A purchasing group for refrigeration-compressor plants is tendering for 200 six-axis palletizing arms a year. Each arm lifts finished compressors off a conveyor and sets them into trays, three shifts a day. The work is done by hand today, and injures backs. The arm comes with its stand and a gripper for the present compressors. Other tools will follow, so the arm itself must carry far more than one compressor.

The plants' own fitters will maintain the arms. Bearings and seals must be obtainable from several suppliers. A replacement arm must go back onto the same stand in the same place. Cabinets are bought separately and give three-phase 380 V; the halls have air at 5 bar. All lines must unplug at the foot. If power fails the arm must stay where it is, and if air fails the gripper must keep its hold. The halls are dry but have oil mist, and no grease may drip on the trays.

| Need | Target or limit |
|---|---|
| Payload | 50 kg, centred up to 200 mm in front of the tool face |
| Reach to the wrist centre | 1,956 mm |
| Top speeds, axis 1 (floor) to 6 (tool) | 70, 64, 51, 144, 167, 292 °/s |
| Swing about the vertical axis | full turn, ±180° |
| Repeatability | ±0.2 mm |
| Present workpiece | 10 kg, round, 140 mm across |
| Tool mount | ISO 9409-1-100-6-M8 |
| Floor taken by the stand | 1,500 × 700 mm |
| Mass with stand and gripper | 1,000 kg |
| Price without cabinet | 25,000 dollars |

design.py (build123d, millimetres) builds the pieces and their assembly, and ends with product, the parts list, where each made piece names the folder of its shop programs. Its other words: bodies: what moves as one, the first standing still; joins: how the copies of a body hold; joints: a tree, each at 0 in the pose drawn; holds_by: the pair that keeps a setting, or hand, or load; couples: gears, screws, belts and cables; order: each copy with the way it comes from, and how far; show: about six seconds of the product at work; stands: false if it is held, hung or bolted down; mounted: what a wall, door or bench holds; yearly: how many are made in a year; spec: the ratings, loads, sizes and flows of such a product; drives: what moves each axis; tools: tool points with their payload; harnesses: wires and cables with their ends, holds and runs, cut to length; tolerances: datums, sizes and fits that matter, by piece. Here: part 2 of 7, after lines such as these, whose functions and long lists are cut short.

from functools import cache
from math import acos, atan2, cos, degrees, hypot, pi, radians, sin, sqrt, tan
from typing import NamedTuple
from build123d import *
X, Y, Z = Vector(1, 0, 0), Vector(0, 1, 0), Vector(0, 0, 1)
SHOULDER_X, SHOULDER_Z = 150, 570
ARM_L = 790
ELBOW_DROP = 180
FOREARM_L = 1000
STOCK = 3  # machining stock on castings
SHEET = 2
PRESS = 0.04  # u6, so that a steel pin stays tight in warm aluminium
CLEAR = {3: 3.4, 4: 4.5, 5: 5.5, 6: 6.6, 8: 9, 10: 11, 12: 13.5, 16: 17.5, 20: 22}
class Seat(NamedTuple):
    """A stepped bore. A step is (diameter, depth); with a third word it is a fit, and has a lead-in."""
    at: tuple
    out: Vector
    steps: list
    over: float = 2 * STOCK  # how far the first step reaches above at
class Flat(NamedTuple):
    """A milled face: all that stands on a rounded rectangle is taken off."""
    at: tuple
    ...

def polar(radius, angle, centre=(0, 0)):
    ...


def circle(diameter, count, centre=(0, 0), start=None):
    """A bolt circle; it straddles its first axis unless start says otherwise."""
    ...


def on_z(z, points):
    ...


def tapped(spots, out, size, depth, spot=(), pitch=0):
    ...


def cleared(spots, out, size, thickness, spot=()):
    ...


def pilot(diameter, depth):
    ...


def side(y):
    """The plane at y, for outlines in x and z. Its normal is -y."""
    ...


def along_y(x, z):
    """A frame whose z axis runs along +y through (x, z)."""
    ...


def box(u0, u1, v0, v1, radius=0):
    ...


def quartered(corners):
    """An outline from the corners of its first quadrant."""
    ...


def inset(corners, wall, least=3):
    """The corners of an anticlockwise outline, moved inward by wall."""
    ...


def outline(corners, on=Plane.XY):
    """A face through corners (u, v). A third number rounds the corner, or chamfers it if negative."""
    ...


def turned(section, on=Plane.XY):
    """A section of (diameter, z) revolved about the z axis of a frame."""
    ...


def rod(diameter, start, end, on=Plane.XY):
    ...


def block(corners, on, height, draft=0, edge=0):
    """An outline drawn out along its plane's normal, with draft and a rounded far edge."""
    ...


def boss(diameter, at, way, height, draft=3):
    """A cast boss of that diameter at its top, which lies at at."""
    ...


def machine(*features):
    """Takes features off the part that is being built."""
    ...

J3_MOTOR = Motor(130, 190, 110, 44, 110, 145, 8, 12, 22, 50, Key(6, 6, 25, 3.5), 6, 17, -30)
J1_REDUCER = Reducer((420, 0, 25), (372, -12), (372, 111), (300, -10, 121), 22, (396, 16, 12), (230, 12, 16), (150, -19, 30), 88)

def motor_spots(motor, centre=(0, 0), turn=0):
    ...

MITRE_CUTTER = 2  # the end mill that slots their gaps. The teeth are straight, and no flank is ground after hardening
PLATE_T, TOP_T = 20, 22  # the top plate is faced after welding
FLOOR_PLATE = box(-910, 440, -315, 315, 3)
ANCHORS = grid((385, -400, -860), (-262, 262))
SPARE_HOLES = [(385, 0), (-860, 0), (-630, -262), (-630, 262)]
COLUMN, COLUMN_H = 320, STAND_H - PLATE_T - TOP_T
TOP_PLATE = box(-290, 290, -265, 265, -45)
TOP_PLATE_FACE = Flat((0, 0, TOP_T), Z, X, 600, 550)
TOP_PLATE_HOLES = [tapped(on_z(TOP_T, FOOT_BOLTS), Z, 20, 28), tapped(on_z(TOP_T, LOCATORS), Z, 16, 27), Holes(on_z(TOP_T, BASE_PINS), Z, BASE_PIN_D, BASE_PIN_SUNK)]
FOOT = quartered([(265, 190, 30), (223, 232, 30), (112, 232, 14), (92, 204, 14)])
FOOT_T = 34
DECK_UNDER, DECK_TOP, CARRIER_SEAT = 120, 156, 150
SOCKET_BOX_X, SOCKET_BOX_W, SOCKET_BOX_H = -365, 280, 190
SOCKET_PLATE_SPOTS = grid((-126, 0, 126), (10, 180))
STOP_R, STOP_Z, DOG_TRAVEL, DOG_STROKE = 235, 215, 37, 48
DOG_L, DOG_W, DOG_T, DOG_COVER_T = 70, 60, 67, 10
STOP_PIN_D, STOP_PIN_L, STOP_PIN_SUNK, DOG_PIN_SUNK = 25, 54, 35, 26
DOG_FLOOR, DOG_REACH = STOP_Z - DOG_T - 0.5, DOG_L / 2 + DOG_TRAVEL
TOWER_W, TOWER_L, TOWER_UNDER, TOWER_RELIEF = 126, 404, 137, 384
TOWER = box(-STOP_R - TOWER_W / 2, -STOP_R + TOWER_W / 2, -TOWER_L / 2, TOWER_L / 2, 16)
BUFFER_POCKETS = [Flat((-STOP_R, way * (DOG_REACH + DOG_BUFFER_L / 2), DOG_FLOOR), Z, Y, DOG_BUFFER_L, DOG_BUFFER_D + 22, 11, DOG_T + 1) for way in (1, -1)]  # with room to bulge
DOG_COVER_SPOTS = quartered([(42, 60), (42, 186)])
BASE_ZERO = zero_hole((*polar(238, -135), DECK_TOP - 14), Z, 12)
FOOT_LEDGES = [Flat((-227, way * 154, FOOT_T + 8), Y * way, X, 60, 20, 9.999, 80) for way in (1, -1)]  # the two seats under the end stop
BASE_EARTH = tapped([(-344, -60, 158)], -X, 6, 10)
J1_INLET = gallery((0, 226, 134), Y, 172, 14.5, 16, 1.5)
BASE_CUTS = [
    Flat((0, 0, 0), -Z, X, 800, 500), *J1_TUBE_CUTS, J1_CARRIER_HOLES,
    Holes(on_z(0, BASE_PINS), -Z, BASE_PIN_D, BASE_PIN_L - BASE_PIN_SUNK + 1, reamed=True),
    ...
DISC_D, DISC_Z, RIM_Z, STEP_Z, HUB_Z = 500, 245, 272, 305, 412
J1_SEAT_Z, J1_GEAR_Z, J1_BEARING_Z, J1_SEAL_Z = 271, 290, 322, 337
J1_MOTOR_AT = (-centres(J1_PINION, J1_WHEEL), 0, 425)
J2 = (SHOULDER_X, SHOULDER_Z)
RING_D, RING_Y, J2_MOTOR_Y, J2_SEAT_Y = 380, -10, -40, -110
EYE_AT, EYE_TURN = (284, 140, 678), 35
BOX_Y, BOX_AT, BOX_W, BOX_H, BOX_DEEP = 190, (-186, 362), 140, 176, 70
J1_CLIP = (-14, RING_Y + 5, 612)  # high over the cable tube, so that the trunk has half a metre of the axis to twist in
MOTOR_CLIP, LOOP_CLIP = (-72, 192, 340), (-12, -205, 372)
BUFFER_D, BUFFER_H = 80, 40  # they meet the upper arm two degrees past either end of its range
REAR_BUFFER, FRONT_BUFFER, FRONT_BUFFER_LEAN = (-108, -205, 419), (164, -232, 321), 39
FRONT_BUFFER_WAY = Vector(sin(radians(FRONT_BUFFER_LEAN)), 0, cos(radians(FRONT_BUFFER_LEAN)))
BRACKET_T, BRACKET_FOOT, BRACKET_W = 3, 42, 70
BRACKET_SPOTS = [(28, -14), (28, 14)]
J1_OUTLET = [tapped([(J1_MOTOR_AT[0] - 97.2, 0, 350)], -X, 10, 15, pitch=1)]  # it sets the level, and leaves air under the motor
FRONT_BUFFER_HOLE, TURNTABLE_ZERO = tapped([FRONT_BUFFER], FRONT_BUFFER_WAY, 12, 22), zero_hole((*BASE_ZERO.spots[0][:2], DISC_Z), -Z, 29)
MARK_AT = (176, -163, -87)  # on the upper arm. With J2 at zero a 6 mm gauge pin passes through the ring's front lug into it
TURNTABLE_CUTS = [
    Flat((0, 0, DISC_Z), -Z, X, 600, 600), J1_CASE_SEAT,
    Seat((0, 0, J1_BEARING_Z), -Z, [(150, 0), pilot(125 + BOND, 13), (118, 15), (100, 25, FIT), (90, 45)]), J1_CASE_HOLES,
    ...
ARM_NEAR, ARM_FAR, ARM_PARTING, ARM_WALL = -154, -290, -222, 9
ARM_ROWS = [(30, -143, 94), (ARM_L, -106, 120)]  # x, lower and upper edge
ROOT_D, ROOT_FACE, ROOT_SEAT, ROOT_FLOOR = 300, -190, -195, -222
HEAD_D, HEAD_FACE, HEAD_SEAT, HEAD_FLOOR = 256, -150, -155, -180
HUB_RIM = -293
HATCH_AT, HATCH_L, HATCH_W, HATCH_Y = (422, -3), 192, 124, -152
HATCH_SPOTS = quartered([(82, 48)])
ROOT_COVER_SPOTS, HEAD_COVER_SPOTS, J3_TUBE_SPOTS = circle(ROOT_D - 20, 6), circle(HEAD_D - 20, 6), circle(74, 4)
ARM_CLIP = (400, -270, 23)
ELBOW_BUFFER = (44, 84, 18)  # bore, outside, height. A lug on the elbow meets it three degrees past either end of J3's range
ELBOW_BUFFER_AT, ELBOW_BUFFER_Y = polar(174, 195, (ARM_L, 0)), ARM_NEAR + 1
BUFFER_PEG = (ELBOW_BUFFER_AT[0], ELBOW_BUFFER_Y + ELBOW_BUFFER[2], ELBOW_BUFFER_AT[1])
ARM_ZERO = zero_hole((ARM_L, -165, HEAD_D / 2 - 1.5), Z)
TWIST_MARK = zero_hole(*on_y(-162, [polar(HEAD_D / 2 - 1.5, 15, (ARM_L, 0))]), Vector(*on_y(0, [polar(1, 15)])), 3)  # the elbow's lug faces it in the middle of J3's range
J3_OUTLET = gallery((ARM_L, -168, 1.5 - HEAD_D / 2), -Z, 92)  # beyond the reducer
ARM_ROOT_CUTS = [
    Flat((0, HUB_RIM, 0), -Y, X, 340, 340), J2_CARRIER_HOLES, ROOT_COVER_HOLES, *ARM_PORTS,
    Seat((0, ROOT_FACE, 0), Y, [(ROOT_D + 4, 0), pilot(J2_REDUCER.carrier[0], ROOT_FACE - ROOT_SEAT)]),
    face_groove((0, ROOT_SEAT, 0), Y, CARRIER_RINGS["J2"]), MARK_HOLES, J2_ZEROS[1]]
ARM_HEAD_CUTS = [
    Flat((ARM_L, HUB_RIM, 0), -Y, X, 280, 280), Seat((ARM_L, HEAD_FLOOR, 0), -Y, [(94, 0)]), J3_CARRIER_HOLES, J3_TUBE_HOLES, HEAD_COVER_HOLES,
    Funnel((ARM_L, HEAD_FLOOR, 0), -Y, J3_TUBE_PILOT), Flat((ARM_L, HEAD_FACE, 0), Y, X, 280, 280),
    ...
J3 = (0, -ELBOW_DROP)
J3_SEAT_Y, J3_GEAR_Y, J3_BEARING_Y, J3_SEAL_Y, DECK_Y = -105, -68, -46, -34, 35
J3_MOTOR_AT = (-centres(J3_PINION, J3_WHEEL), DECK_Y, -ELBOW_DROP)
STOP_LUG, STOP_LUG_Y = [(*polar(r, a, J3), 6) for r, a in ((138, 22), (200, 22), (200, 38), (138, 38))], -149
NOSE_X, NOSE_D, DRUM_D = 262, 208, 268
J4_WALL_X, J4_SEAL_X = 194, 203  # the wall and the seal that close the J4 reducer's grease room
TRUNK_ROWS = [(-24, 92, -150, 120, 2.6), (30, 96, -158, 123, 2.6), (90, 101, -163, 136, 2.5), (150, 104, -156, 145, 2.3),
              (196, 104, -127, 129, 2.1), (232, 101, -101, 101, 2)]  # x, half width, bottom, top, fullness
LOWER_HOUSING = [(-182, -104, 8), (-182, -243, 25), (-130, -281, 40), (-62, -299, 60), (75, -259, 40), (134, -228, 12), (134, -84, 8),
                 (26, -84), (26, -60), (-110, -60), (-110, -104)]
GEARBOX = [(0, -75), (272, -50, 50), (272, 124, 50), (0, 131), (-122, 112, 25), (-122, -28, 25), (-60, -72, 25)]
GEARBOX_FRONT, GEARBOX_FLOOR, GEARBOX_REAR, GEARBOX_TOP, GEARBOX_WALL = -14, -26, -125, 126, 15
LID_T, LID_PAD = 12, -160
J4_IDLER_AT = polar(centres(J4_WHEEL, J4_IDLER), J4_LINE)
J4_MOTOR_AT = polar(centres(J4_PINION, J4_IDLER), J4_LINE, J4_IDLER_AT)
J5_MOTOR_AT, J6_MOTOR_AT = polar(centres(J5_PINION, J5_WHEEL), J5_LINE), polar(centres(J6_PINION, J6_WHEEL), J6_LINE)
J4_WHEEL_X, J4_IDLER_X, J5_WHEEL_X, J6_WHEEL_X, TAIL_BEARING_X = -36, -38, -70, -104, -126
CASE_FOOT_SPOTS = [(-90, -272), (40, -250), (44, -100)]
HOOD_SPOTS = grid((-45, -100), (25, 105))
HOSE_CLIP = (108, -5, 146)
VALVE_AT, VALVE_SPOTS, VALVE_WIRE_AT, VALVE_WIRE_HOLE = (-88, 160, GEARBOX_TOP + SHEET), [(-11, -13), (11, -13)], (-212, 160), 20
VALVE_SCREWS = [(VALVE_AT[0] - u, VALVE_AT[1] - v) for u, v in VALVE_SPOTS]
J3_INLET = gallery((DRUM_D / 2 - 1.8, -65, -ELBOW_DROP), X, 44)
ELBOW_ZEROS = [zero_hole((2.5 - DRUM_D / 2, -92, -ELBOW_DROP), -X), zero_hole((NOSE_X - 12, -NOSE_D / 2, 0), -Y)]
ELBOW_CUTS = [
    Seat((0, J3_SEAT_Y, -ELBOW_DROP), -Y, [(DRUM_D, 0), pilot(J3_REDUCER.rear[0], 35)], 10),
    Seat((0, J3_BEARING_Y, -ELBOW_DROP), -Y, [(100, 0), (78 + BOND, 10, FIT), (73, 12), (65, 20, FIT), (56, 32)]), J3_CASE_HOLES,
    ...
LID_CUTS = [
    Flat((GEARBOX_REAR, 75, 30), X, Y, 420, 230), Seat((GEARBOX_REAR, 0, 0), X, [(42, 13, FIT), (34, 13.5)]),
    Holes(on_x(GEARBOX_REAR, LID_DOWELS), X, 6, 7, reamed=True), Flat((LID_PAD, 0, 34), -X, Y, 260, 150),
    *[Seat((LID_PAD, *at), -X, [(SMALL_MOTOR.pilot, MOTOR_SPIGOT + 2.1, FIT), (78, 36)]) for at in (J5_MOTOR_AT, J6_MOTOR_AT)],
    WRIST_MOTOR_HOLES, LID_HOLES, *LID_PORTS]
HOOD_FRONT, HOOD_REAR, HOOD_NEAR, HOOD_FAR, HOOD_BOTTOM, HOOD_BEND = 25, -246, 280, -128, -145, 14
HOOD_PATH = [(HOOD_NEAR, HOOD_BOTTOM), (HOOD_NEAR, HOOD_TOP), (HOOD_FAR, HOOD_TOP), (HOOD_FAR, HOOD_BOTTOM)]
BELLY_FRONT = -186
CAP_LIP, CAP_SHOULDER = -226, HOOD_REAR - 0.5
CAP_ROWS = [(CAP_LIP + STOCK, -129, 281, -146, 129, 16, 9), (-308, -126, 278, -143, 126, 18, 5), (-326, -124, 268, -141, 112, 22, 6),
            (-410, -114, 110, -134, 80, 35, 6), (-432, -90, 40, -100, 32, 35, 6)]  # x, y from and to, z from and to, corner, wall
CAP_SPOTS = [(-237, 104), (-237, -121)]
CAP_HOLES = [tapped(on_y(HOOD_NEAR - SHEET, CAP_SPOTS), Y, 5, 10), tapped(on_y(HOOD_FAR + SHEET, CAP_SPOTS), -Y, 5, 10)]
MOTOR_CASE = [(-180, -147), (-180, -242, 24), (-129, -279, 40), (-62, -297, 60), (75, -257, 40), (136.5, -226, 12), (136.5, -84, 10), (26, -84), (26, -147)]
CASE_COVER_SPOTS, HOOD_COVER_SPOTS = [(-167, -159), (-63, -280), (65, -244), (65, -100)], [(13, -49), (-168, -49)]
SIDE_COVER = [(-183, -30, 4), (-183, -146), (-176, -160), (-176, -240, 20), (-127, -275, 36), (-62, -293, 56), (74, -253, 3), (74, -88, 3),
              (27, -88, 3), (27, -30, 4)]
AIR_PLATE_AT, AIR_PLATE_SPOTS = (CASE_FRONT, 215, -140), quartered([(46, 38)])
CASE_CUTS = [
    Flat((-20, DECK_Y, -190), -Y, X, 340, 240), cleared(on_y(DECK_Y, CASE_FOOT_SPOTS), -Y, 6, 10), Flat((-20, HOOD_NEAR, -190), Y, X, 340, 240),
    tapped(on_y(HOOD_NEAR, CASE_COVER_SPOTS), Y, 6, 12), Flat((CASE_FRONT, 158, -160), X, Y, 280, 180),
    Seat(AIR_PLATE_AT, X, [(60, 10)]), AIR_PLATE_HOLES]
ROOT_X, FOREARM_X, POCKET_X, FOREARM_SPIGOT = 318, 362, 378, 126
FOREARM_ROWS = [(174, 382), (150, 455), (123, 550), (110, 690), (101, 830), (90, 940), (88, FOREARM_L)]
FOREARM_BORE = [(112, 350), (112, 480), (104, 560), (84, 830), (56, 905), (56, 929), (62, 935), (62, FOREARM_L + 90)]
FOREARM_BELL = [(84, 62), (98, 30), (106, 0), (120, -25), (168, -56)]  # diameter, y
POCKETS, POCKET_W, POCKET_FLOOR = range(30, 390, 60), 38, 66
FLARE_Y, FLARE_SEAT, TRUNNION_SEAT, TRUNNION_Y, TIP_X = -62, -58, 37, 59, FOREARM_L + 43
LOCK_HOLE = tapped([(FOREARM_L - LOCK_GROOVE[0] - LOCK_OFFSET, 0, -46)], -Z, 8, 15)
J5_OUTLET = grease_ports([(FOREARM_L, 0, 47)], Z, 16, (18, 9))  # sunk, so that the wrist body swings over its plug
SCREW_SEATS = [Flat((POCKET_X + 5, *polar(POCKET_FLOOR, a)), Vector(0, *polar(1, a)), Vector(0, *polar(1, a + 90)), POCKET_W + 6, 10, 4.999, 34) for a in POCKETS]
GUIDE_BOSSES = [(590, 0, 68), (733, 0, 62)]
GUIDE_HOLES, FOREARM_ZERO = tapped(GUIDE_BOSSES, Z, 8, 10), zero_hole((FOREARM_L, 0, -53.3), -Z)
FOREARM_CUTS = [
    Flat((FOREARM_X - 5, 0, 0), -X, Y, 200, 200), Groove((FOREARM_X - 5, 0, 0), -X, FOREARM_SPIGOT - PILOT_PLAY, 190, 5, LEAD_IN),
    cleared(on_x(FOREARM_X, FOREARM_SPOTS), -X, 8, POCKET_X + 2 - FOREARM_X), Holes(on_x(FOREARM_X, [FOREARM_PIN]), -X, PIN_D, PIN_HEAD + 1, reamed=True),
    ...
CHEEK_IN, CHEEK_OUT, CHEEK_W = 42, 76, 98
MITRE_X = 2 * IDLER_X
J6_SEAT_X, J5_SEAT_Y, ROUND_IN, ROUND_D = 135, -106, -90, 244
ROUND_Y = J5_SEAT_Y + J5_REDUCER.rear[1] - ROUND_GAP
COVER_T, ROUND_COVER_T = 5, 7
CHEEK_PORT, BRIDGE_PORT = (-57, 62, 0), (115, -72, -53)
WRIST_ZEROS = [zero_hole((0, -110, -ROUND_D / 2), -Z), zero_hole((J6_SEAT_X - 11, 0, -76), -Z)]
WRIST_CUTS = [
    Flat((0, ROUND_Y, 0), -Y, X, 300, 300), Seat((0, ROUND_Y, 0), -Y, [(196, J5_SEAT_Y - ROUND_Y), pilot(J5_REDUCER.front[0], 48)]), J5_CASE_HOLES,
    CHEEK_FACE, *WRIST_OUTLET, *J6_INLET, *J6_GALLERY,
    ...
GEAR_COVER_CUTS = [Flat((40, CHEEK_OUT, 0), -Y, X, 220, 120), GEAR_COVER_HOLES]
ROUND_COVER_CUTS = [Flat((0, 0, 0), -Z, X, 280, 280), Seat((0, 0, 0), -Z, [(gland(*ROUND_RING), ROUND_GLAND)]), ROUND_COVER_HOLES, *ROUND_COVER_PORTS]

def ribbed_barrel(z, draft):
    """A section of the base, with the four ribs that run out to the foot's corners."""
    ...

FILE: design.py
@cache
def base_body():
    with BuildPart() as body:
        loft([ribbed_barrel(-STOCK, 0), ribbed_barrel(DECK_TOP - 14, 4)], ruled=True)
        fillet(body.faces().sort_by(Axis.Z)[-1].edges(), 11)
        add(turned([(0, DECK_TOP - 14), (418, DECK_TOP - 14), (380, DECK_TOP - 3, 20), (330, DECK_TOP - 3), (324, DECK_TOP + STOCK), (0, DECK_TOP + STOCK)]))
        add(block(FOOT, Plane.XY.offset(-STOCK), FOOT_T + STOCK + 2, 2, 6))
        fillet(body.edges(Select.NEW).filter_by_position(Axis.Z, FOOT_T + 1.99, FOOT_T + 2.01), 5)
        half = SOCKET_BOX_W / 2
        socket_box = block([(-half, -STOCK), (half, -STOCK), (half - 4, SOCKET_BOX_H, 10), (4 - half, SOCKET_BOX_H, 10)], Plane.YZ.offset(SOCKET_BOX_X), 195)
        add(socket_box - block([(-222, SOCKET_BOX_H + 1), (-196, DECK_TOP - 3), (-168, DECK_TOP - 20), (-168, SOCKET_BOX_H + 1)], side(half), 2 * half))
        tower_h = STOP_Z + STOCK - TOWER_UNDER
        add(block(TOWER, Plane.XY.offset(TOWER_UNDER), tower_h, 1.2) - boss(TOWER_RELIEF - 2, (0, 0, TOWER_UNDER - 1), -Z, tower_h + 2, 1.2))
        for pocket in BUFFER_POCKETS:
            x, y, _ = pocket.at
            rough = box(x - pocket.width / 2, x + pocket.width / 2, y - pocket.length / 2, y + pocket.length / 2, 14)
            add(block(inset(rough, STOCK), Plane.XY.offset(STOP_Z + STOCK), DOG_FLOOR - STOP_Z, 2), mode=Mode.SUBTRACT)
        add(block(box(-20, 20, 185, 229.5, 6), Plane.XY.offset(-STOCK), DECK_TOP - 4, 1.5, 4))  # the pad of the grease inlet
    return body.part


@cache
def base_room():
    with BuildPart() as room:
        add(turned([(0, -10), (418, -10), (410, DECK_UNDER + 10, 22), (300, DECK_UNDER + 10, 8), (280, DECK_UNDER - STOCK, 5), (78, DECK_UNDER - STOCK),
                    (78, DECK_TOP + 10), (0, DECK_TOP + 10)]))
        add(block(box(-117, 117, 19, SOCKET_BOX_H - 19, 12), Plane.YZ.offset(SOCKET_BOX_X - 5), 40))
        add(block(box(-126, 126, 10, SOCKET_BOX_H - 10, 12), Plane.YZ.offset(SOCKET_BOX_X + 22), 110, edge=8))
        add(block(box(-95, 95, 14, DECK_UNDER - 5, 15), Plane.YZ.offset(-240), 75))
        add(block(box(TOWER[0][0] + 8, -220, -130, 130), Plane.XY.offset(TOWER_UNDER), 60), mode=Mode.SUBTRACT)  # the floor of the end stop
        add(block(box(-16, 16, 130, 215), Plane.XY.offset(DECK_UNDER + 12), -12, 10), mode=Mode.SUBTRACT)  # the rib round the grease inlet
        x, y, z = BASE_EARTH.spots[0]
        add(block(box(x, x + 19, y - 12, y + 12, 3), Plane.XY.offset(SOCKET_BOX_H - 5), z - SOCKET_BOX_H - 5), mode=Mode.SUBTRACT)
    return room.part


def make_base():
    with BuildPart() as base:
        add(base_body())
        add(base_room(), mode=Mode.SUBTRACT)
        machine(*BASE_CUTS, *FOOT_LEDGES, *J1_INLET, BASE_ZERO)
    return base.part


@cache
def shoulder():
    """The ring that carries J2, on its web, with its two lugs and the arm of the lifting eye."""
    radius, back = RING_D / 2, J2_SEAT_Y + 2
    with BuildPart() as ring:
        with BuildSketch(side(RING_Y)) as face:
            with Locations(J2):
                Circle(radius)
            Polygon(polar(radius, -38, J2), (30, 450), (62, 385), (62, STEP_Z - 8), (188, STEP_Z - 8), (205, 332), align=None)
        extrude(amount=RING_Y - back)
        fillet(ring.faces().sort_by(Axis.Y)[-1].edges().filter_by(lambda edge: edge.center().Z > 385 and edge.center().X > 70), 8)
        add(block([(290, 680), (276, 778, 14), (232, 788, 14), (160, 745)], side(-55), 42, edge=4))
        add(block(box(84, 146, 745, 810, 6), side(-62), 37, edge=4))
        lug_roots = [edge for edge in ring.edges() if (at := edge @ 0.5).Z > 690 and back + 1 < at.Y < -50 and abs(hypot(at.X - J2[0], at.Z - J2[1]) - radius) < 0.1]
        fillet(lug_roots, 2.5)
        add(turned([(0, J2_MOTOR_Y - 3), (290, J2_MOTOR_Y - 3, 6), (310, RING_Y + 1), (0, RING_Y + 1)], along_y(*J2)), mode=Mode.SUBTRACT)
        add(block(box(SHOULDER_X - 93, SHOULDER_X + 93, SHOULDER_Z - 93, SHOULDER_Z + 93, 30), side(J2_MOTOR_Y - 5), -5 - STOCK))
        add(rod(338, back + 2, J2_SEAT_Y - STOCK, along_y(*J2)))
        add(block([(249, 622, 5), (336, 622, 5), (314, EYE_AT[2] + 2, 5), (249, EYE_AT[2] + 2, 5)], side(J2_MOTOR_Y - 10), -225, edge=4))
    return ring.part


@cache
def turntable_body():
    low = DISC_Z - STOCK
    floor = Plane.XY.offset(low)
    with BuildPart() as body:
        add(turned([(0, low), (DISC_D, low), (DISC_D - 3, RIM_Z, 5), (456, RIM_Z, 4), (446, STEP_Z, 6), (322, STEP_Z, 4), (314, HUB_Z, 5), (286, HUB_Z, 5),
                    (278, 334, 8), (156, 334, 6), (146, J1_SEAL_Z + 18, 4), (0, J1_SEAL_Z + 18)]))
        add(block([(-58, 345, 12), (58, 345, 12), (62, HUB_Z + 5), (-62, HUB_Z + 5)], side(180), 60), mode=Mode.SUBTRACT)  # ways for the cables
        add(block([(-58, 345, 12), (58, 345, 12), (62, HUB_Z + 5), (-62, HUB_Z + 5)], side(-120), 60), mode=Mode.SUBTRACT)
        add(block(box(J1_MOTOR_AT[0] - 100, J1_MOTOR_AT[0] + 100, -100, 100, 34), floor, J1_MOTOR_AT[2] + STOCK - low, 1.5))
        add(block([polar(215, -12), (*polar(256, -8), 20), (*polar(260, 14), 200), (*polar(260, 36), 200), (*polar(256, 58), 20), polar(215, 62)], floor, 44, 2, 4))
        add(shoulder())
        wall_h = BOX_AT[1] + BOX_H / 2 + 2 - low
        add(block(box(BOX_AT[0] - BOX_W / 2 - 5, BOX_AT[0] + BOX_W / 2 + 5, BOX_Y - 16, BOX_Y + 7, 6), floor, wall_h, 1.2))
        add(block(box(BOX_AT[0] - 11, BOX_AT[0] + 11, 80, BOX_Y - 6), floor, wall_h - 32, 1.2))
        add(boss(18, J1_CLIP, Y, 6, 20))
        for (x, y, z), way in ((MOTOR_CLIP, 1), (LOOP_CLIP, -1)):
            add(block(box(x + way * 11 - 27, x + way * 11 + 27, y - 14, y + 14, 8), Plane.XY.offset(RIM_Z - 5), z - RIM_Z + 5, 1.5))
        add(boss(BUFFER_D, REAR_BUFFER, Z, REAR_BUFFER[2] - low, 1.2))
        x, y, z = FRONT_BUFFER
        lug = block(box(x - 36, x + 34, y - 43, J2_SEAT_Y + 14, 10), floor, z + 28 - low, 1.2)  # it runs into the shoulder's web
        add(lug.split(Plane(FRONT_BUFFER, z_dir=FRONT_BUFFER_WAY), Keep.BOTTOM))
    return body.part


@cache
def turntable_room():
    with BuildPart() as room:
        add(turned([(0, DISC_Z - 10), (418, DISC_Z - 10), (418, J1_SEAT_Z - STOCK), (366, J1_SEAT_Z - STOCK), (366, J1_GEAR_Z - 3), (282, J1_GEAR_Z - 3, 4),
                    (278, J1_BEARING_Z - STOCK, 4), (118, J1_BEARING_Z - STOCK), (112, J1_SEAL_Z - 5), (84, J1_SEAL_Z - 5), (84, 370), (0, 370)]))
        add(turned([(0, J1_GEAR_Z - 4), (76, J1_GEAR_Z - 4), (76, 332), (108, 340), (108, 435), (0, 435)], Plane((J1_MOTOR_AT[0], 0, 0))))
        add(block(box(J1_MOTOR_AT[0] - 84, J1_MOTOR_AT[0] + 84, -84, 84, 24), Plane.XY.offset(332), 66, edge=6))
        add(block(box(J1_MOTOR_AT[0] - 84, J1_MOTOR_AT[0] + 6, -84, 84, 24), Plane.XY.offset(332), -30, edge=6))
        add(block([(88, 336, 12), (180, 336, 12), (220, 402, 12), (88, 402, 12)], side(-87), -55, edge=8))  # the web is a closed box
        add(rod(44, J2_SEAT_Y, -80, along_y(158, 374)))  # and this its core hole
        add(block([(-4, 615), (112, 615), (112, 664, 8), (-46, 664, 8), (-46, 636, 8), (-4, 636)], Plane.YZ.offset(278), 30))  # under the lifting eye's arm
        add(turned([(0, J2_SEAT_Y - 10), (278, J2_SEAT_Y - 10), (278, J2_MOTOR_Y - 26, 1), (108, J2_MOTOR_Y - 26), (108, J2_MOTOR_Y + 10), (0, J2_MOTOR_Y + 10)],
                   along_y(*J2)))
    return room.part


def make_turntable():
    with BuildPart() as turntable:
        add(turntable_body())
        add(turntable_room(), mode=Mode.SUBTRACT)
        machine(*TURNTABLE_CUTS, *J1_OUTLET, TURNTABLE_ZERO)
    return turntable.part


def arm_beam(wall):
    """The upper arm's box section, drafted both ways from its parting; with a wall, the room inside."""
    with BuildPart() as beam:
        loft([outline(inset([(ARM_FAR, low + 3, 26), (ARM_PARTING, low), (ARM_NEAR, low + 3, 26), (ARM_NEAR, high - 3, 26), (ARM_PARTING, high),
                             (ARM_FAR, high - 3, 26)], wall), Plane.YZ.offset(x)) for x, low, high in ARM_ROWS], ruled=True)
        add(turned([(0, ROOT_FACE - 4 - wall), (336 + 2 * wall, ROOT_FACE - 4 - wall, 16 + wall), (400 + 2 * wall, ARM_NEAR + 12), (0, ARM_NEAR + 12)], along_y(0, 0)),
            mode=Mode.SUBTRACT)  # the crank round the J2 reducer
    return beam.part


@cache
def upper_arm_body():
    with BuildPart() as body:
        add(arm_beam(0))
        add(boss(22, (MARK_AT[0], MARK_AT[1] + 2, MARK_AT[2]), Y, 18, 10))
        add(boss(ELBOW_BUFFER[0] + 3, BUFFER_PEG, Y, ELBOW_BUFFER[2]))
        add(boss(ELBOW_BUFFER[1] - 4, (BUFFER_PEG[0], ELBOW_BUFFER_Y + 2, BUFFER_PEG[2]), Y, 4, 20))
        for x, d, face in ((0, ROOT_D, ROOT_FACE), (ARM_L, HEAD_D, HEAD_FACE)):
            add(turned([(0, HUB_RIM - STOCK), (d - 4, HUB_RIM - STOCK), (d, ARM_PARTING), (d - 4, face + STOCK), (0, face + STOCK)], along_y(x, 0)))
        x, z = HATCH_AT
        add(block(box(x - HATCH_L / 2 - 3, x + HATCH_L / 2 + 3, z - HATCH_W / 2 - 3, z + HATCH_W / 2 + 3, 12), side(ARM_NEAR - 1), -6, 15))
    return body.part


@cache
def upper_arm_room():
    with BuildPart() as room:
        add(arm_beam(ARM_WALL))
        for x, d, floor in ((0, ROOT_D, ROOT_FLOOR), (ARM_L, HEAD_D, HEAD_FLOOR)):
            add(rod(d - 12, floor - 2, 0, along_y(x, 0)), mode=Mode.SUBTRACT)
            add(turned([(0, HUB_RIM - 10), (d - 34, HUB_RIM - 10), (d - 34, floor - 2), (0, floor - 2)], along_y(x, 0)))
        add(rod(48, HEAD_FLOOR - 5, HEAD_FACE + 10, along_y(ARM_L, 0)))
        x, z = HATCH_AT
        add(block(box(x - 72, x + 72, z - 42, z + 42, 20), side(HATCH_Y + 10), 30))
        add(boss(26, (MARK_AT[0], MARK_AT[1] - 36, MARK_AT[2]), -Y, 42), mode=Mode.SUBTRACT)
        x, y, z = ARM_CLIP
        add(block(box(x - 14, x + 14, z - 38, z + 14, 8), side(ARM_FAR + 2), ARM_FAR + 2 - y, 5), mode=Mode.SUBTRACT)
    return room.part


def make_upper_arm():
    with BuildPart() as arm:
        add(upper_arm_body())
        add(upper_arm_room(), mode=Mode.SUBTRACT)
        machine(*ARM_ROOT_CUTS, *ARM_HEAD_CUTS, *J3_OUTLET, ARM_ZERO, TWIST_MARK)
    return arm.part


def oval(x, half, bottom, top, fullness):
    """A section across x: an ellipse at a fullness of 2, squarer above."""
    bulge = lambda value: abs(value) ** (2 / fullness) * (1 if value > 0 else -1)
    points = [Vector(x, half * bulge(round(u, 9)), (top + bottom) / 2 + (top - bottom) / 2 * bulge(round(v, 9))) for u, v in circle(2, 16, start=-90)]
    return Face(Wire([Edge.make_spline(points, periodic=True, parameters=list(range(17)))]))


def trunk(wall):
    with BuildPart() as part:
        loft([oval(x, half - wall, bottom + wall, top - wall, fullness) for x, half, bottom, top, fullness in TRUNK_ROWS])
    return part.part


@cache
def elbow_body():
    with BuildPart() as body:
        add(block(GEARBOX, Plane.YZ.offset(GEARBOX_REAR - STOCK), 130))
        add(block([(-200, -130), (GEARBOX_FRONT + 5, -130), (GEARBOX_FRONT + 8, 0), (GEARBOX_FRONT + 2, 280), (-200, 280)], Plane.XY.offset(-100), 250),
            mode=Mode.INTERSECT)
        add(block(LOWER_HOUSING, side(0), 56, 1.5, 6))
        add(block(LOWER_HOUSING, side(0), -DECK_Y - STOCK, 1.5))
        add(turned([(0, 0), (DRUM_D, 0), (DRUM_D - 6, J3_SEAT_Y - STOCK), (0, J3_SEAT_Y - STOCK)], along_y(*J3)))
        add(trunk(0) - block(box(-60, 150, -320, -79, 14), side(DECK_Y + 83), 83 - STOCK, 2))  # cut back for the motor case
        add(rod(NOSE_D, NOSE_X - 38, NOSE_X + STOCK, Plane.YZ))
        add(block(inset(STOP_LUG, -2), side(-50), -50 - STOP_LUG_Y, 1.2))
        x, y, z = HOSE_CLIP
        for reach in (38, -14):
            add(block([(x - 18, z - 20), (x + 18, z - 20), (x + 12, z + STOCK + 1), (x - 12, z + STOCK + 1)], side(0), reach, 1.5))
    return body.part


@cache
def elbow_room():
    with BuildPart() as nose:
        add(trunk(9))
        add(block(box(-40, 159, -200, -70, 16), side(120), 91), mode=Mode.SUBTRACT)
        add(block(box(-40, 133, -200, -85, 16), side(120), 165), mode=Mode.SUBTRACT)
        add(rod(DRUM_D - 4, -120, -35, along_y(*J3)), mode=Mode.SUBTRACT)
        add(boss(20, (*HOSE_CLIP[:2], HOSE_CLIP[2] - 22), -Z, 16, 20), mode=Mode.SUBTRACT)
        add(block(inset(STOP_LUG, -22), side(-40), 80) - trunk(18), mode=Mode.SUBTRACT)  # the wall is doubled under the stop lug
        add(block(box(-8, J4_WALL_X, -200, 200), side(120), 240), mode=Mode.INTERSECT)
    with BuildPart() as gears:
        add(block(inset(GEARBOX, GEARBOX_WALL), Plane.YZ.offset(GEARBOX_REAR - 10), GEARBOX_FLOOR - GEARBOX_REAR + 10, edge=5))
        for d, x, at in ((104, J4_WHEEL_X - STOCK, (0, 0)), (26, J4_IDLER_X - STOCK, J4_IDLER_AT), (164, J4_IDLER_X + 1, J4_MOTOR_AT)):
            add(boss(d, (x, *at), -X, 20), mode=Mode.SUBTRACT)
        add(block(box(-200, 0, -150, 300), Plane.XY.offset(GEARBOX_TOP - GEARBOX_WALL), 20), mode=Mode.SUBTRACT)
        for x, y in HOOD_SPOTS + VALVE_SCREWS:
            add(boss(16, (x, y, GEARBOX_TOP - 19), -Z, 14), mode=Mode.SUBTRACT)
    with BuildPart() as well:
        add(block(inset(LOWER_HOUSING, 12, 8)[:7] + [(-102, -96), (-102, -116)], side(DECK_Y - 14), DECK_Y + 19))
        add(rod(124, -40, DECK_Y, along_y(*J3_MOTOR_AT[::2])), mode=Mode.SUBTRACT)
        for x, z in motor_spots(J3_MOTOR, J3_MOTOR_AT[::2]) + CASE_FOOT_SPOTS:
            add(boss(26, (x, 3, z), -Y, 25), mode=Mode.SUBTRACT)
        add(block([(-30, -266, 10), (68, -236, 20), (104, -204, 10), (104, -110, 10), (-30, -110, 10)], side(DECK_Y + 10), DECK_Y + 43))
        add(boss(86, (0, J3_SEAL_Y + 14, -ELBOW_DROP), Y, 20), mode=Mode.SUBTRACT)
        add(block(box(34, 66, -ELBOW_DROP - 26, -ELBOW_DROP + 26, 8), side(DECK_Y + 20), 100), mode=Mode.SUBTRACT)
    with BuildPart() as room:
        add([nose.part, gears.part, well.part])
        add(turned([(0, -50), (66, -50), (66, J4_SEAL_X + 8 + STOCK), (159, J4_SEAL_X + 8 + STOCK), (159, NOSE_X + 10), (0, NOSE_X + 10)], Plane.YZ))
        add(rod(104, -45, 0, Plane.YZ.shift_origin((0, *J4_MOTOR_AT))))
        add(turned([(0, J3_SEAT_Y - 10), (199, J3_SEAT_Y - 10), (199, J3_GEAR_Y - 1), (182, J3_GEAR_Y - 1), (180, J3_BEARING_Y - 1.5), (50, J3_BEARING_Y - 1.5),
                    (50, 0), (0, 0)], along_y(*J3)))
        add(turned([(0, J3_GEAR_Y - 4), (46, J3_GEAR_Y - 4), (48, -37), (104, -35, 6), (104, DECK_Y + 10), (0, DECK_Y + 10)], along_y(*J3_MOTOR_AT[::2])))
    return room.part


def make_elbow_housing():
    with BuildPart() as housing:
        add(elbow_body())
        add(elbow_room(), mode=Mode.SUBTRACT)
        machine(*ELBOW_CUTS, *J3_INLET, *ELBOW_ZEROS)
    return housing.part


@cache
def gearbox_lid_body():
    joint = Plane.YZ.offset(GEARBOX_REAR + STOCK)
    with BuildPart() as body:
        add(block(inset(GEARBOX, 0.5), joint, -LID_T - STOCK - 2, 2))
        add(block(box(-120, 120, -26, 94, 24), joint, LID_PAD - GEARBOX_REAR - 2 * STOCK, 2))
        split(bisect_by=Plane((joint.origin.X, 0, GEARBOX_TOP - 0.5), z_dir=(-0.035, 0, 1)), keep=Keep.BOTTOM)
        for at in (J5_MOTOR_AT, J6_MOTOR_AT):
            add(boss(68, (joint.origin.X + 1, *at), X, 44), mode=Mode.SUBTRACT)
    return body.part


def make_gearbox_lid():
    with BuildPart() as lid:
        add(gearbox_lid_body())
        machine(*LID_CUTS)
    return lid.part


@cache
def motor_case_body():
    return block(MOTOR_CASE, side(DECK_Y - STOCK), DECK_Y - HOOD_NEAR - 2 * STOCK, 1)


@cache
def motor_case_room():
    inside = [(-175, -130), *inset(MOTOR_CASE, 5)[1:5], (126, -224, 8), (126, -89, 8), (10, -89), (10, -130)]
    with BuildPart() as room:
        add(block(inside, side(DECK_Y - STOCK - 1), DECK_Y - HOOD_NEAR - 2 * STOCK - 2, 1))
        add(block(box(58, 140, -280, -80), side(HOOD_NEAR + 10), 15), mode=Mode.SUBTRACT)
        for x, z in CASE_COVER_SPOTS:
            add(rod(20, HOOD_NEAR - 20, HOOD_NEAR + 10, along_y(x, z)), mode=Mode.SUBTRACT)
        for x, z in CASE_FOOT_SPOTS:
            add(rod(30, DECK_Y - 10, DECK_Y + 10, along_y(x, z)), mode=Mode.SUBTRACT)
    return room.part


def make_motor_case():
    with BuildPart() as case:
        add(motor_case_body())
        add(motor_case_room(), mode=Mode.SUBTRACT)
        machine(*CASE_CUTS)
    return case.part


@cache
def rear_cap_body():
    with BuildPart() as body:
        loft([outline(box(*row[1:6]), Plane.YZ.offset(row[0])) for row in CAP_ROWS], ruled=True)
    return body.part

@cache
def rear_cap_room():
    with BuildPart() as room:
        loft([outline(inset(box(*row[1:6]), row[6] - shift + 1), Plane.YZ.offset(row[0] + shift)) for row, shift in zip(CAP_ROWS, (1, 1, 3, 3, 5))], ruled=True)
    return room.part


CAP_LIP_OUTLINE = box(HOOD_FAR + SHEET, HOOD_NEAR - SHEET, HOOD_BOTTOM + SHEET + 0.5, GEARBOX_TOP - 0.5, HOOD_BEND)
CAP_CUTS = [Flat((CAP_LIP, 76, -8), X, Y, 440, 300), *CAP_HOLES]


def make_rear_cap():
    with BuildPart() as cap:
        add(rear_cap_body())
        add(rear_cap_room(), mode=Mode.SUBTRACT)
        with BuildSketch(Plane.YZ.offset(CAP_SHOULDER)):  # the lip that enters the hood
            Rectangle(700, 400)
            add(outline(CAP_LIP_OUTLINE), mode=Mode.SUBTRACT)
        extrude(amount=30, mode=Mode.SUBTRACT)
        machine(*CAP_CUTS)
    return cap.part


@cache
def forearm_body():
    start = FOREARM_X - 5 - STOCK
    with BuildPart() as body:
        with BuildSketch():
            with BuildLine():
                flank = Spline(*[(x, d / 2) for d, x in FOREARM_ROWS])
                Polyline(flank @ 0, (start, FOREARM_ROWS[0][0] / 2), (start, 0), (FOREARM_L, 0), flank @ 1)
            make_face()
        revolve(axis=Axis.X)
        with BuildSketch(Plane((FOREARM_L, 0, 0))):
            with BuildLine():
                bell = Spline(*[(d / 2, y) for d, y in FOREARM_BELL])
                Polyline(bell @ 0, (0, FOREARM_BELL[0][1]), (0, FLARE_Y - STOCK), (FOREARM_BELL[-1][0] / 2, FLARE_Y - STOCK), bell @ 1)
            make_face()
        revolve(axis=Axis((FOREARM_L, 0, 0), Y))
        fillet(body.edges(Select.NEW), 20)
        add(boss(72, (TIP_X + 1, 0, 0), X, 14, 30))  # seats the sealing cap all round
        add(rod(156, TRUNNION_SEAT + 3 + STOCK, 80, along_y(FOREARM_L, 0)), mode=Mode.SUBTRACT)
        for angle in POCKETS:
            add(block([(POCKET_FLOOR, -POCKET_W / 2, 5), (100, -POCKET_W / 2 - 4), (100, POCKET_W / 2 + 4), (POCKET_FLOOR, POCKET_W / 2, 5)],
                      Plane((POCKET_X + 2, 0, 0), (0, *polar(1, angle)), X), 200), mode=Mode.SUBTRACT)
        for at in GUIDE_BOSSES:
            add(boss(20, at, Z, 17, 40))
    return body.part


@cache
def forearm_room():
    with BuildPart() as room:
        add(turned([(0, FOREARM_BORE[0][1]), *FOREARM_BORE, (0, FOREARM_BORE[-1][1])], Plane.YZ))
        add(rod(58, FLARE_Y - 10, 0, along_y(FOREARM_L, 0)))
    return room.part


def make_forearm():
    with BuildPart() as forearm:
        add(forearm_body())
        add(forearm_room(), mode=Mode.SUBTRACT)
        machine(*FOREARM_CUTS, *SCREW_SEATS, GUIDE_HOLES, LOCK_HOLE, *J5_OUTLET, FOREARM_ZERO)
    return forearm.part


CHEEK = [(-55, 0), (-51, -CHEEK_W / 2, 14), (J6_SEAT_X + STOCK, -CHEEK_W / 2), (J6_SEAT_X + STOCK, CHEEK_W / 2), (-51, CHEEK_W / 2, 14)]


@cache
def wrist_body():
    front = J6_SEAT_X + STOCK
    with BuildPart() as body:
        add(turned([(0, ROUND_Y - STOCK), (ROUND_D, ROUND_Y - STOCK), (ROUND_D, ROUND_IN - 5, 4), (202, ROUND_IN - 5, 2), (200, ROUND_IN, 2), (0, ROUND_IN)],
                   along_y(0, 0)))
        add(block([(52, -84), (104, -60, 60), (front, -57), (front, 57), (104, 60, 60), (52, 84)], side(ROUND_IN - 1), 36))
        add(block([(104, -56, 8), (front, -56), (front, 56), (104, 56, 8)], side(0), 100))
        add(turned([(0, 84), (58, 84, 6), (60, 103, 4), (116, 103), (152, 112, 3), (152, front), (0, front)], Plane.YZ))
        add(block(CHEEK, side(CHEEK_OUT + STOCK), CHEEK_OUT + STOCK - CHEEK_IN - 2))
        add(boss(86, (0, CHEEK_IN - 2, 0), -Y, 5, 15))  # it is faced, to clear the trunnion's flange
        add(boss(18, (CHEEK_PORT[0] - 2, *CHEEK_PORT[1:]), -X, 8, 10))
        add(turned([(0, 0), (56, 0, 6), (56, CHEEK_IN + 4), (0, CHEEK_IN + 4)], along_y(MITRE_X, 0)))
    return body.part


@cache
def wrist_room():
    with BuildPart() as room:
        add(turned([(0, ROUND_Y - 10), (190, ROUND_Y - 10), (190, J5_SEAT_Y - STOCK), (154, J5_SEAT_Y - STOCK), (154, -80), (0, -80)], along_y(0, 0)))
        add(block(box(-32, MITRE_X + 32, -32, 32, 31), side(CHEEK_OUT + 10), CHEEK_OUT + 10 - TRUNNION_Y - STOCK))
        add(rod(50, CHEEK_IN - 5, CHEEK_OUT, along_y(0, 0)))
        add(rod(38, 10, CHEEK_OUT, along_y(MITRE_X, 0)))
        add(turned([(0, 96), (42, 96), (42, 114), (99, 114), (99, J6_SEAT_X + 10), (0, J6_SEAT_X + 10)], Plane.YZ))
    return room.part


def make_wrist_body():
    with BuildPart() as wrist:
        add(wrist_body())
        add(wrist_room(), mode=Mode.SUBTRACT)
        machine(*WRIST_CUTS, *WRIST_ZEROS)
    return wrist.part


@cache
def gear_cover_body():
    joint = side(CHEEK_OUT - STOCK)
    with BuildPart() as body:
        add(block([*CHEEK[:2], (131, -CHEEK_W / 2, 12), (131, CHEEK_W / 2, 12), CHEEK[4]], joint, -COVER_T - STOCK - 1.5, 3, 1.5))
        add(block([(-50, -22, 4), (-28, -36, 4), (106, -36, 4), (128, -22, 4), (128, 22, 4), (106, 36, 4), (-28, 36, 4), (-50, 22, 4)], side(CHEEK_OUT + COVER_T), -6, 25))
        add(block(box(-26, -4, -33, 33, 3), side(CHEEK_OUT + COVER_T), -7.5, 10))  # the name pad
    return body.part


def gear_cover_room():
    return block(box(-30, MITRE_X + 30, -30, 30, 28), side(CHEEK_OUT - STOCK - 1), -STOCK - 7, 10, 2)


def make_gear_cover():
    with BuildPart() as cover:
        add(gear_cover_body())
        add(gear_cover_room(), mode=Mode.SUBTRACT)
        machine(*GEAR_COVER_CUTS)
    return cover.part


@cache
def round_cover_body():
    with BuildPart() as body:
        add(turned([(ROUND_D, -STOCK), (ROUND_D - 2, ROUND_COVER_T + 1.5, 2), (200, ROUND_COVER_T + 1.5), (160, 13), (34, 13), (30, 15.5), (0, 15.5), (0, -STOCK)]))
        with PolarLocations(0, 8):
            add(block(box(13, 98, -3.5, 3.5, 2), Plane.XY.offset(8.8), 6.4, 10))
    return body.part


def round_cover_room():
    return turned([(0, 6.5), (26, 6.5), (30, 8), (140, 8, 2), (142, -STOCK), (140, -STOCK - 1), (0, -STOCK - 1)])


def make_round_cover():
    with BuildPart() as cover:
        add(round_cover_body())
        add(round_cover_room(), mode=Mode.SUBTRACT)
        machine(*ROUND_COVER_CUTS)
    return cover.part


BOX_FLANGE_T, GASKET_T = 8, 1.5
BOX_SHELL = quartered([(BOX_W / 2 - 1, 54, 8), (46, 62, 14), (38, BOX_H / 2 - 1, 8)])
BOX_SCREW_HOLES = cleared(on_z(BOX_FLANGE_T, quartered([(58, 76)])), Z, 6, BOX_FLANGE_T + STOCK, (13, 4))
BOX_CUTS = [Flat((10, 0, 0), -Z, X, 220, 200), BOX_SCREW_HOLES]


@cache
def junction_box_body():
    """Its z axis points away from the turntable, and x to the rear."""
    joint = Plane.XY.offset(-STOCK)
    with BuildPart() as body:
        add(block(BOX_SHELL, joint, BOX_DEEP + STOCK, 2, 4))
        add(block([(50, -62), (94, -44, 8), (94, -6, 8), (50, 22)], joint, BOX_DEEP + STOCK - 2, 2, 4))
        add(block(box(-BOX_W / 2, BOX_W / 2, -BOX_H / 2, BOX_H / 2, 10), joint, BOX_FLANGE_T + STOCK + 1.5, 2))
    return body.part


def junction_box_room():
    mouth = Plane.XY.offset(-STOCK - 1)
    with BuildPart() as room:
        add(block(inset(BOX_SHELL, 5, 5), mouth, BOX_DEEP + STOCK - 4, 2, 2))
        add(block([(40, -58), (89, -40, 5), (89, -9, 5), (40, 21)], Plane.XY.offset(4), BOX_DEEP - 12, 2))  # the bulge has its own floor
    return room.part


def make_junction_box():
    with BuildPart() as junction:
        add(junction_box_body())
        add(junction_box_room(), mode=Mode.SUBTRACT)
        machine(*BOX_CUTS)
    return junction.part


# ---------------------------------------------------------------- plates and sheet metal
def discs(points, diameter, mode=Mode.ADD):
    with Locations(*points):
        Circle(diameter / 2, mode=mode)


def pierce(points, diameter):
    """Cuts holes in the sketch that is being drawn."""
    discs(points, diameter, Mode.SUBTRACT)


def folded(path, thickness, radius):
    """The section of a bent sheet whose outside follows path, which turns left."""
    inside = []
    for k, corner in enumerate(path):
        ways = [Z.cross(Vector(b) - Vector(a)).normalized() for a, b in zip(path[max(k - 1, 0):], path[max(k, 1):k + 2])]
        there = Vector(corner) + (ways[0] + ways[-1]) * (thickness / (1 + ways[0].dot(ways[-1])))
        inside.append((there.X, there.Y, radius * (len(ways) - 1)))
    return [path[0], *[(*corner, radius + thickness) for corner in path[1:-1]], path[-1], *reversed(inside)]


def make_floor_plate():
    with BuildPart() as plate:
        with BuildSketch():
            add(outline(FLOOR_PLATE))
            pierce(ANCHORS + SPARE_HOLES, CLEAR[20])
        extrude(amount=PLATE_T)
    return plate.part


def make_column_wall():
    with BuildPart() as wall:
        with BuildSketch():
            Rectangle(COLUMN - PLATE_T, COLUMN_H)
        extrude(amount=PLATE_T)
    return wall.part


def top_plate_blank():
    with BuildPart() as plate:
        with BuildSketch():
            add(outline(TOP_PLATE))
            pierce([(90, -90)], 25)  # vents the column
        extrude(amount=TOP_T + STOCK)
    return plate.part


def make_top_plate():
    with BuildPart() as plate:
        add(top_plate_blank())
        machine(TOP_PLATE_FACE, *TOP_PLATE_HOLES)
    return plate.part


DOG_SEAT = Seat((0, 0, DOG_T), Z, [pilot(STOP_PIN_D, DOG_PIN_SUNK)])
STOP_PIN = [(0, 0), (STOP_PIN_D + PRESS, 0, -1), (STOP_PIN_D + PRESS, STOP_PIN_L, -1), (0, STOP_PIN_L)]


def make_stop_dog():
    with BuildPart() as dog:
        with BuildSketch():
            Rectangle(DOG_W, DOG_L)
        extrude(amount=DOG_T)
        machine(DOG_SEAT)
    return dog.part


def make_stop_pin():
    with BuildPart() as pin:
        add(turned(STOP_PIN))
    return pin.part


def make_dog_cover():
    with BuildPart() as cover:
        with BuildSketch():
            RectangleRounded(TOWER_W - 8, TOWER_L - 4, 12)
            pierce([(STOP_R, 0)], J1_REDUCER.front[0] + 6)
            SlotCenterToCenter(2 * (DOG_TRAVEL + DOG_STROKE), STOP_PIN_D + 3, 90, Mode.SUBTRACT)
            pierce(DOG_COVER_SPOTS, CLEAR[10])
        extrude(amount=DOG_COVER_T)
    return cover.part


SOCKET_PLATE_T, AIR_PLATE_T = 6, 3
CLINCH_HOLE = 8.75
POWER_SOCKET_AT, SIGNAL_SOCKET_AT, AIR_INLET_AT, BASE_BRACKET_AT = (0, 52), (0, 122), (-88, 50), (62, 60)
EARTH_BAR_AT, EARTH_BAR_SPOTS, EARTH_BAR_H = (-88, 115), [(0, -33), (0, 33)], 10
SOCKET_SPOTS = quartered([(51.5, 16)])  # bulkhead housing, size 16 B
SCREEN_FOOT, SCREEN_W, SCREEN_REACH, SCREEN_SPOTS = 30, 34, 64, [(20, -8), (20, 8)]
SCREEN_BRACKETS = {"power": Pos(-18, 71) * Rot(0, 0, 90), "signal": Pos(18, 103) * Rot(0, 0, -90)}  # side by side between the sockets
SOCKET_THREADS = [tapped([tuple((frame * Pos(*at, SOCKET_PLATE_T)).position) for frame in SCREEN_BRACKETS.values() for at in SCREEN_SPOTS], Z, 6, SOCKET_PLATE_T + 2),
                  tapped([(x + u, y + v, SOCKET_PLATE_T) for x, y in (POWER_SOCKET_AT, SIGNAL_SOCKET_AT) for u, v in SOCKET_SPOTS], Z, 4, SOCKET_PLATE_T + 2),
                  *(tapped([(x + u, y + v, SOCKET_PLATE_T) for u, v in pattern], Z, size, SOCKET_PLATE_T + 2)
                    for (x, y), pattern, size in ((EARTH_BAR_AT, EARTH_BAR_SPOTS, 4), (BASE_BRACKET_AT, BRACKET_SPOTS, 6)))]


def make_socket_plate():
    with BuildPart() as plate:
        with BuildSketch():
            add(outline(box(4 - SOCKET_BOX_W / 2, SOCKET_BOX_W / 2 - 4, 1, SOCKET_BOX_H - 1, 10)))
            pierce(SOCKET_PLATE_SPOTS, CLEAR[6])
            pierce([AIR_INLET_AT], 16.5)
            with Locations(POWER_SOCKET_AT, SIGNAL_SOCKET_AT):
                RectangleRounded(86, 35, 3, mode=Mode.SUBTRACT)
        extrude(amount=SOCKET_PLATE_T)
        machine(*SOCKET_THREADS)
    return plate.part


def make_box_gasket():
    with BuildPart() as gasket:
        with BuildSketch():
            RectangleRounded(BOX_W, BOX_H, 10)
            add(outline(inset(BOX_SHELL, 5, 5)), mode=Mode.SUBTRACT)
            pierce([at[:2] for at in BOX_SCREW_HOLES.spots], CLEAR[6])
        extrude(amount=GASKET_T)
    return gasket.part


def make_hatch():
    with BuildPart() as hatch:
        with BuildSketch():
            RectangleRounded(HATCH_L, HATCH_W, 10)
            pierce(HATCH_SPOTS, CLEAR[6])
        extrude(amount=SHEET)
    return hatch.part


ROOT_COVER_T, ROOT_COVER_HOLE, ROOT_COVER_HOLE_X, J2_BRACKET_OFF = 3, 60, 14, 17
ROOT_COVER_NUTS = [(-J2_BRACKET_OFF - u, v) for u, v in BRACKET_SPOTS]


def make_shoulder_cover():
    with BuildPart() as cover:
        with BuildSketch():
            Circle(ROOT_D / 2 - 2)
            pierce(ROOT_COVER_SPOTS, CLEAR[5])
            pierce([(ROOT_COVER_HOLE_X, 0)], ROOT_COVER_HOLE)
            pierce(ROOT_COVER_NUTS, CLINCH_HOLE)
        extrude(amount=ROOT_COVER_T)
    return cover.part


def make_elbow_cover():
    with BuildPart() as cover:
        with BuildSketch():
            Circle(HEAD_D / 2 - 2)
            pierce(HEAD_COVER_SPOTS, CLEAR[5])
        extrude(amount=SHEET)
    return cover.part


BRACKET_CLIP_Y = -21


def bracket_path(reach, foot=BRACKET_FOOT):
    return [(0, reach + 12), (0, 0), (foot, 0)]


def make_cable_bracket(reach, foot=BRACKET_FOOT, width=BRACKET_W, screws=BRACKET_SPOTS, clip_y=BRACKET_CLIP_Y):
    with BuildPart() as bracket:
        extrude(outline(folded(bracket_path(reach, foot), BRACKET_T, BRACKET_T), Plane.XZ), width / 2, both=True)
        with BuildSketch():
            discs(screws, CLEAR[6])
        extrude(amount=BRACKET_T, mode=Mode.SUBTRACT)
        fillet(bracket.edges().filter_by(Axis.X).group_by(Axis.Z)[-1], 8)
        fillet(bracket.edges().filter_by(Axis.Z).group_by(Axis.X)[-1], 8)
        with BuildSketch(Plane.YZ):
            discs([(clip_y, reach)], CLINCH_HOLE)
        extrude(amount=BRACKET_T, mode=Mode.SUBTRACT)
    return bracket.part


def make_screen_bracket():
    return make_cable_bracket(SCREEN_REACH, SCREEN_FOOT, SCREEN_W, SCREEN_SPOTS, 0)


def make_motor_hood():
    with BuildPart() as hood:
        extrude(outline(folded(HOOD_PATH, SHEET, HOOD_BEND), Plane.YZ.offset(HOOD_REAR)), HOOD_FRONT - HOOD_REAR)
        with BuildSketch(side(HOOD_NEAR)):
            add(outline([(-181, -150), (30, -150), (30, -62), (-181, -62, 4)]))
            discs(CAP_SPOTS, CLEAR[5])
            discs(HOOD_COVER_SPOTS, CLINCH_HOLE)
        extrude(amount=SHEET, mode=Mode.SUBTRACT)
        with BuildSketch(side(HOOD_FAR + SHEET)):
            add(outline([(-150, -150), (30, -150), (30, -46), (-52, -46, 60), (-150, -112, 40)]))
            discs(CAP_SPOTS, CLEAR[5])
        extrude(amount=SHEET, mode=Mode.SUBTRACT)
        with BuildSketch(Plane.XY.offset(GEARBOX_TOP)):
            discs(HOOD_SPOTS, CLEAR[5])
            discs(VALVE_SCREWS, CLEAR[4])
            discs([VALVE_WIRE_AT], VALVE_WIRE_HOLE)
        extrude(amount=SHEET, mode=Mode.SUBTRACT)
    return hood.part


def make_belly_plate():
    with BuildPart() as plate:
        with BuildSketch():
            Rectangle(BELLY_FRONT - HOOD_REAR, HOOD_NEAR - HOOD_FAR - 2 * SHEET)
        extrude(amount=SHEET)
    return plate.part


def make_side_cover():
    with BuildPart() as cover:
        with BuildSketch():
            add(outline(SIDE_COVER))
            pierce(CASE_COVER_SPOTS + HOOD_COVER_SPOTS, CLEAR[6])
        extrude(amount=SHEET)
    return cover.part


def make_air_plate():
    with BuildPart() as plate:
        with BuildSketch():
            RectangleRounded(110, 94, 6)
            pierce(AIR_PLATE_SPOTS, CLEAR[5])
            pierce([(0, 0)], 16.5)
        extrude(amount=AIR_PLATE_T)
    return plate.part


# ---------------------------------------------------------------- gears and shafts
def flank(module, teeth, backlash):
    """One side of a tooth's gap as (radius, angle from the gap's middle): an involute of 20 degrees."""
    pitch = module * teeth / 2
    base = pitch * cos(radians(20))
    involute = lambda angle: tan(angle) - angle
    root, tip = pitch - 1.25 * module, pitch + 1.15 * module
    start = max(root, base)
    radii = [start, start + 0.42 * (tip - start), tip]
    half = lambda r: pi / 2 / teeth + backlash / 2 / pitch - involute(radians(20)) + involute(acos(min(base / r, 1)))
    return [(r, half(r)) for r in [root] * (root < base - 0.05) + radii]


def gap_wire(left, right):
    """A gap's outline from the points of its two flanks, root first."""
    curves = [Edge.make_three_point_arc(*points[-3:]) for points in (left, right)]
    lines = [(left[0], right[0]), (left[-1], right[-1])] + [(points[0], points[1]) for points in (left, right) if len(points) > 3]
    return Wire(curves + [Edge.make_line(a, b) for a, b in lines])


def cut_teeth(gear):
    """Cuts spur teeth in the part that is being built, with a tooth on +x."""
    sides = [[Vector(r * cos(a), way * r * sin(a), gear.start - 0.01) for r, a in flank(gear.module, gear.teeth, gear.backlash)] for way in (1, -1)]
    gap = Solid.extrude(Face(gap_wire(*sides)), Z * (gear.end - gear.start + 0.02))
    with PolarLocations(0, gear.teeth, 180 / gear.teeth):
        add(gap, mode=Mode.SUBTRACT, clean=False)


def mitre_flank(gear):
    """A gap's flank at the outer end of a straight mitre gear, from the spur gear on its back cone. The gap lies on +x."""
    cone = gear.module * gear.teeth / sqrt(2)
    return [Vector(r * cos(a) / sqrt(2), r * sin(a), (2 * cone - r * cos(a)) / sqrt(2)) for r, a in flank(gear.module, gear.teeth * sqrt(2), gear.backlash)]


def mitre_crown(gear):
    """The section from a mitre gear's front face over its tips to its back."""
    pitch, lift = gear.module * gear.teeth / 2, gear.module / sqrt(2)
    return [(2 * gear.start * (pitch + lift) / (pitch - lift), gear.start), (2 * (pitch + lift), pitch - lift), (2 * (2 * pitch - gear.end), gear.end)]


def cut_mitre_teeth(gear):
    points = mitre_flank(gear)
    gap = Solid.make_loft([gap_wire([p * size for p in points], [Vector(p.X, -p.Y, p.Z) * size for p in points]) for size in (0.5, 1.08)], ruled=True)
    (x0, _, z0), (x1, _, z1) = points[0] * 0.5, points[0] * 0.9
    gap = gap.fuse(block([(x0, z0), (x1, z1), (x1 + 3, z1 - 3), (x0 + 3, z0 - 3)], side(MITRE_CUTTER / 2), MITRE_CUTTER))
    with PolarLocations(0, gear.teeth, 180 / gear.teeth):
        add(gap, mode=Mode.SUBTRACT, clean=False)


def key_slot(key, shaft, z):
    """The milled slot of a key whose middle lies at z, on the +x side."""
    return Flat((shaft / 2 - key.sunk, 0, z), X, Z, key.length, key.width, key.width / 2 - 0.001, key.height)


def cut_keyway(key, bore, start, end):
    add(block(box(0, key.reach(bore), -key.width / 2, key.width / 2), Plane.XY.offset(start), end - start), mode=Mode.SUBTRACT)
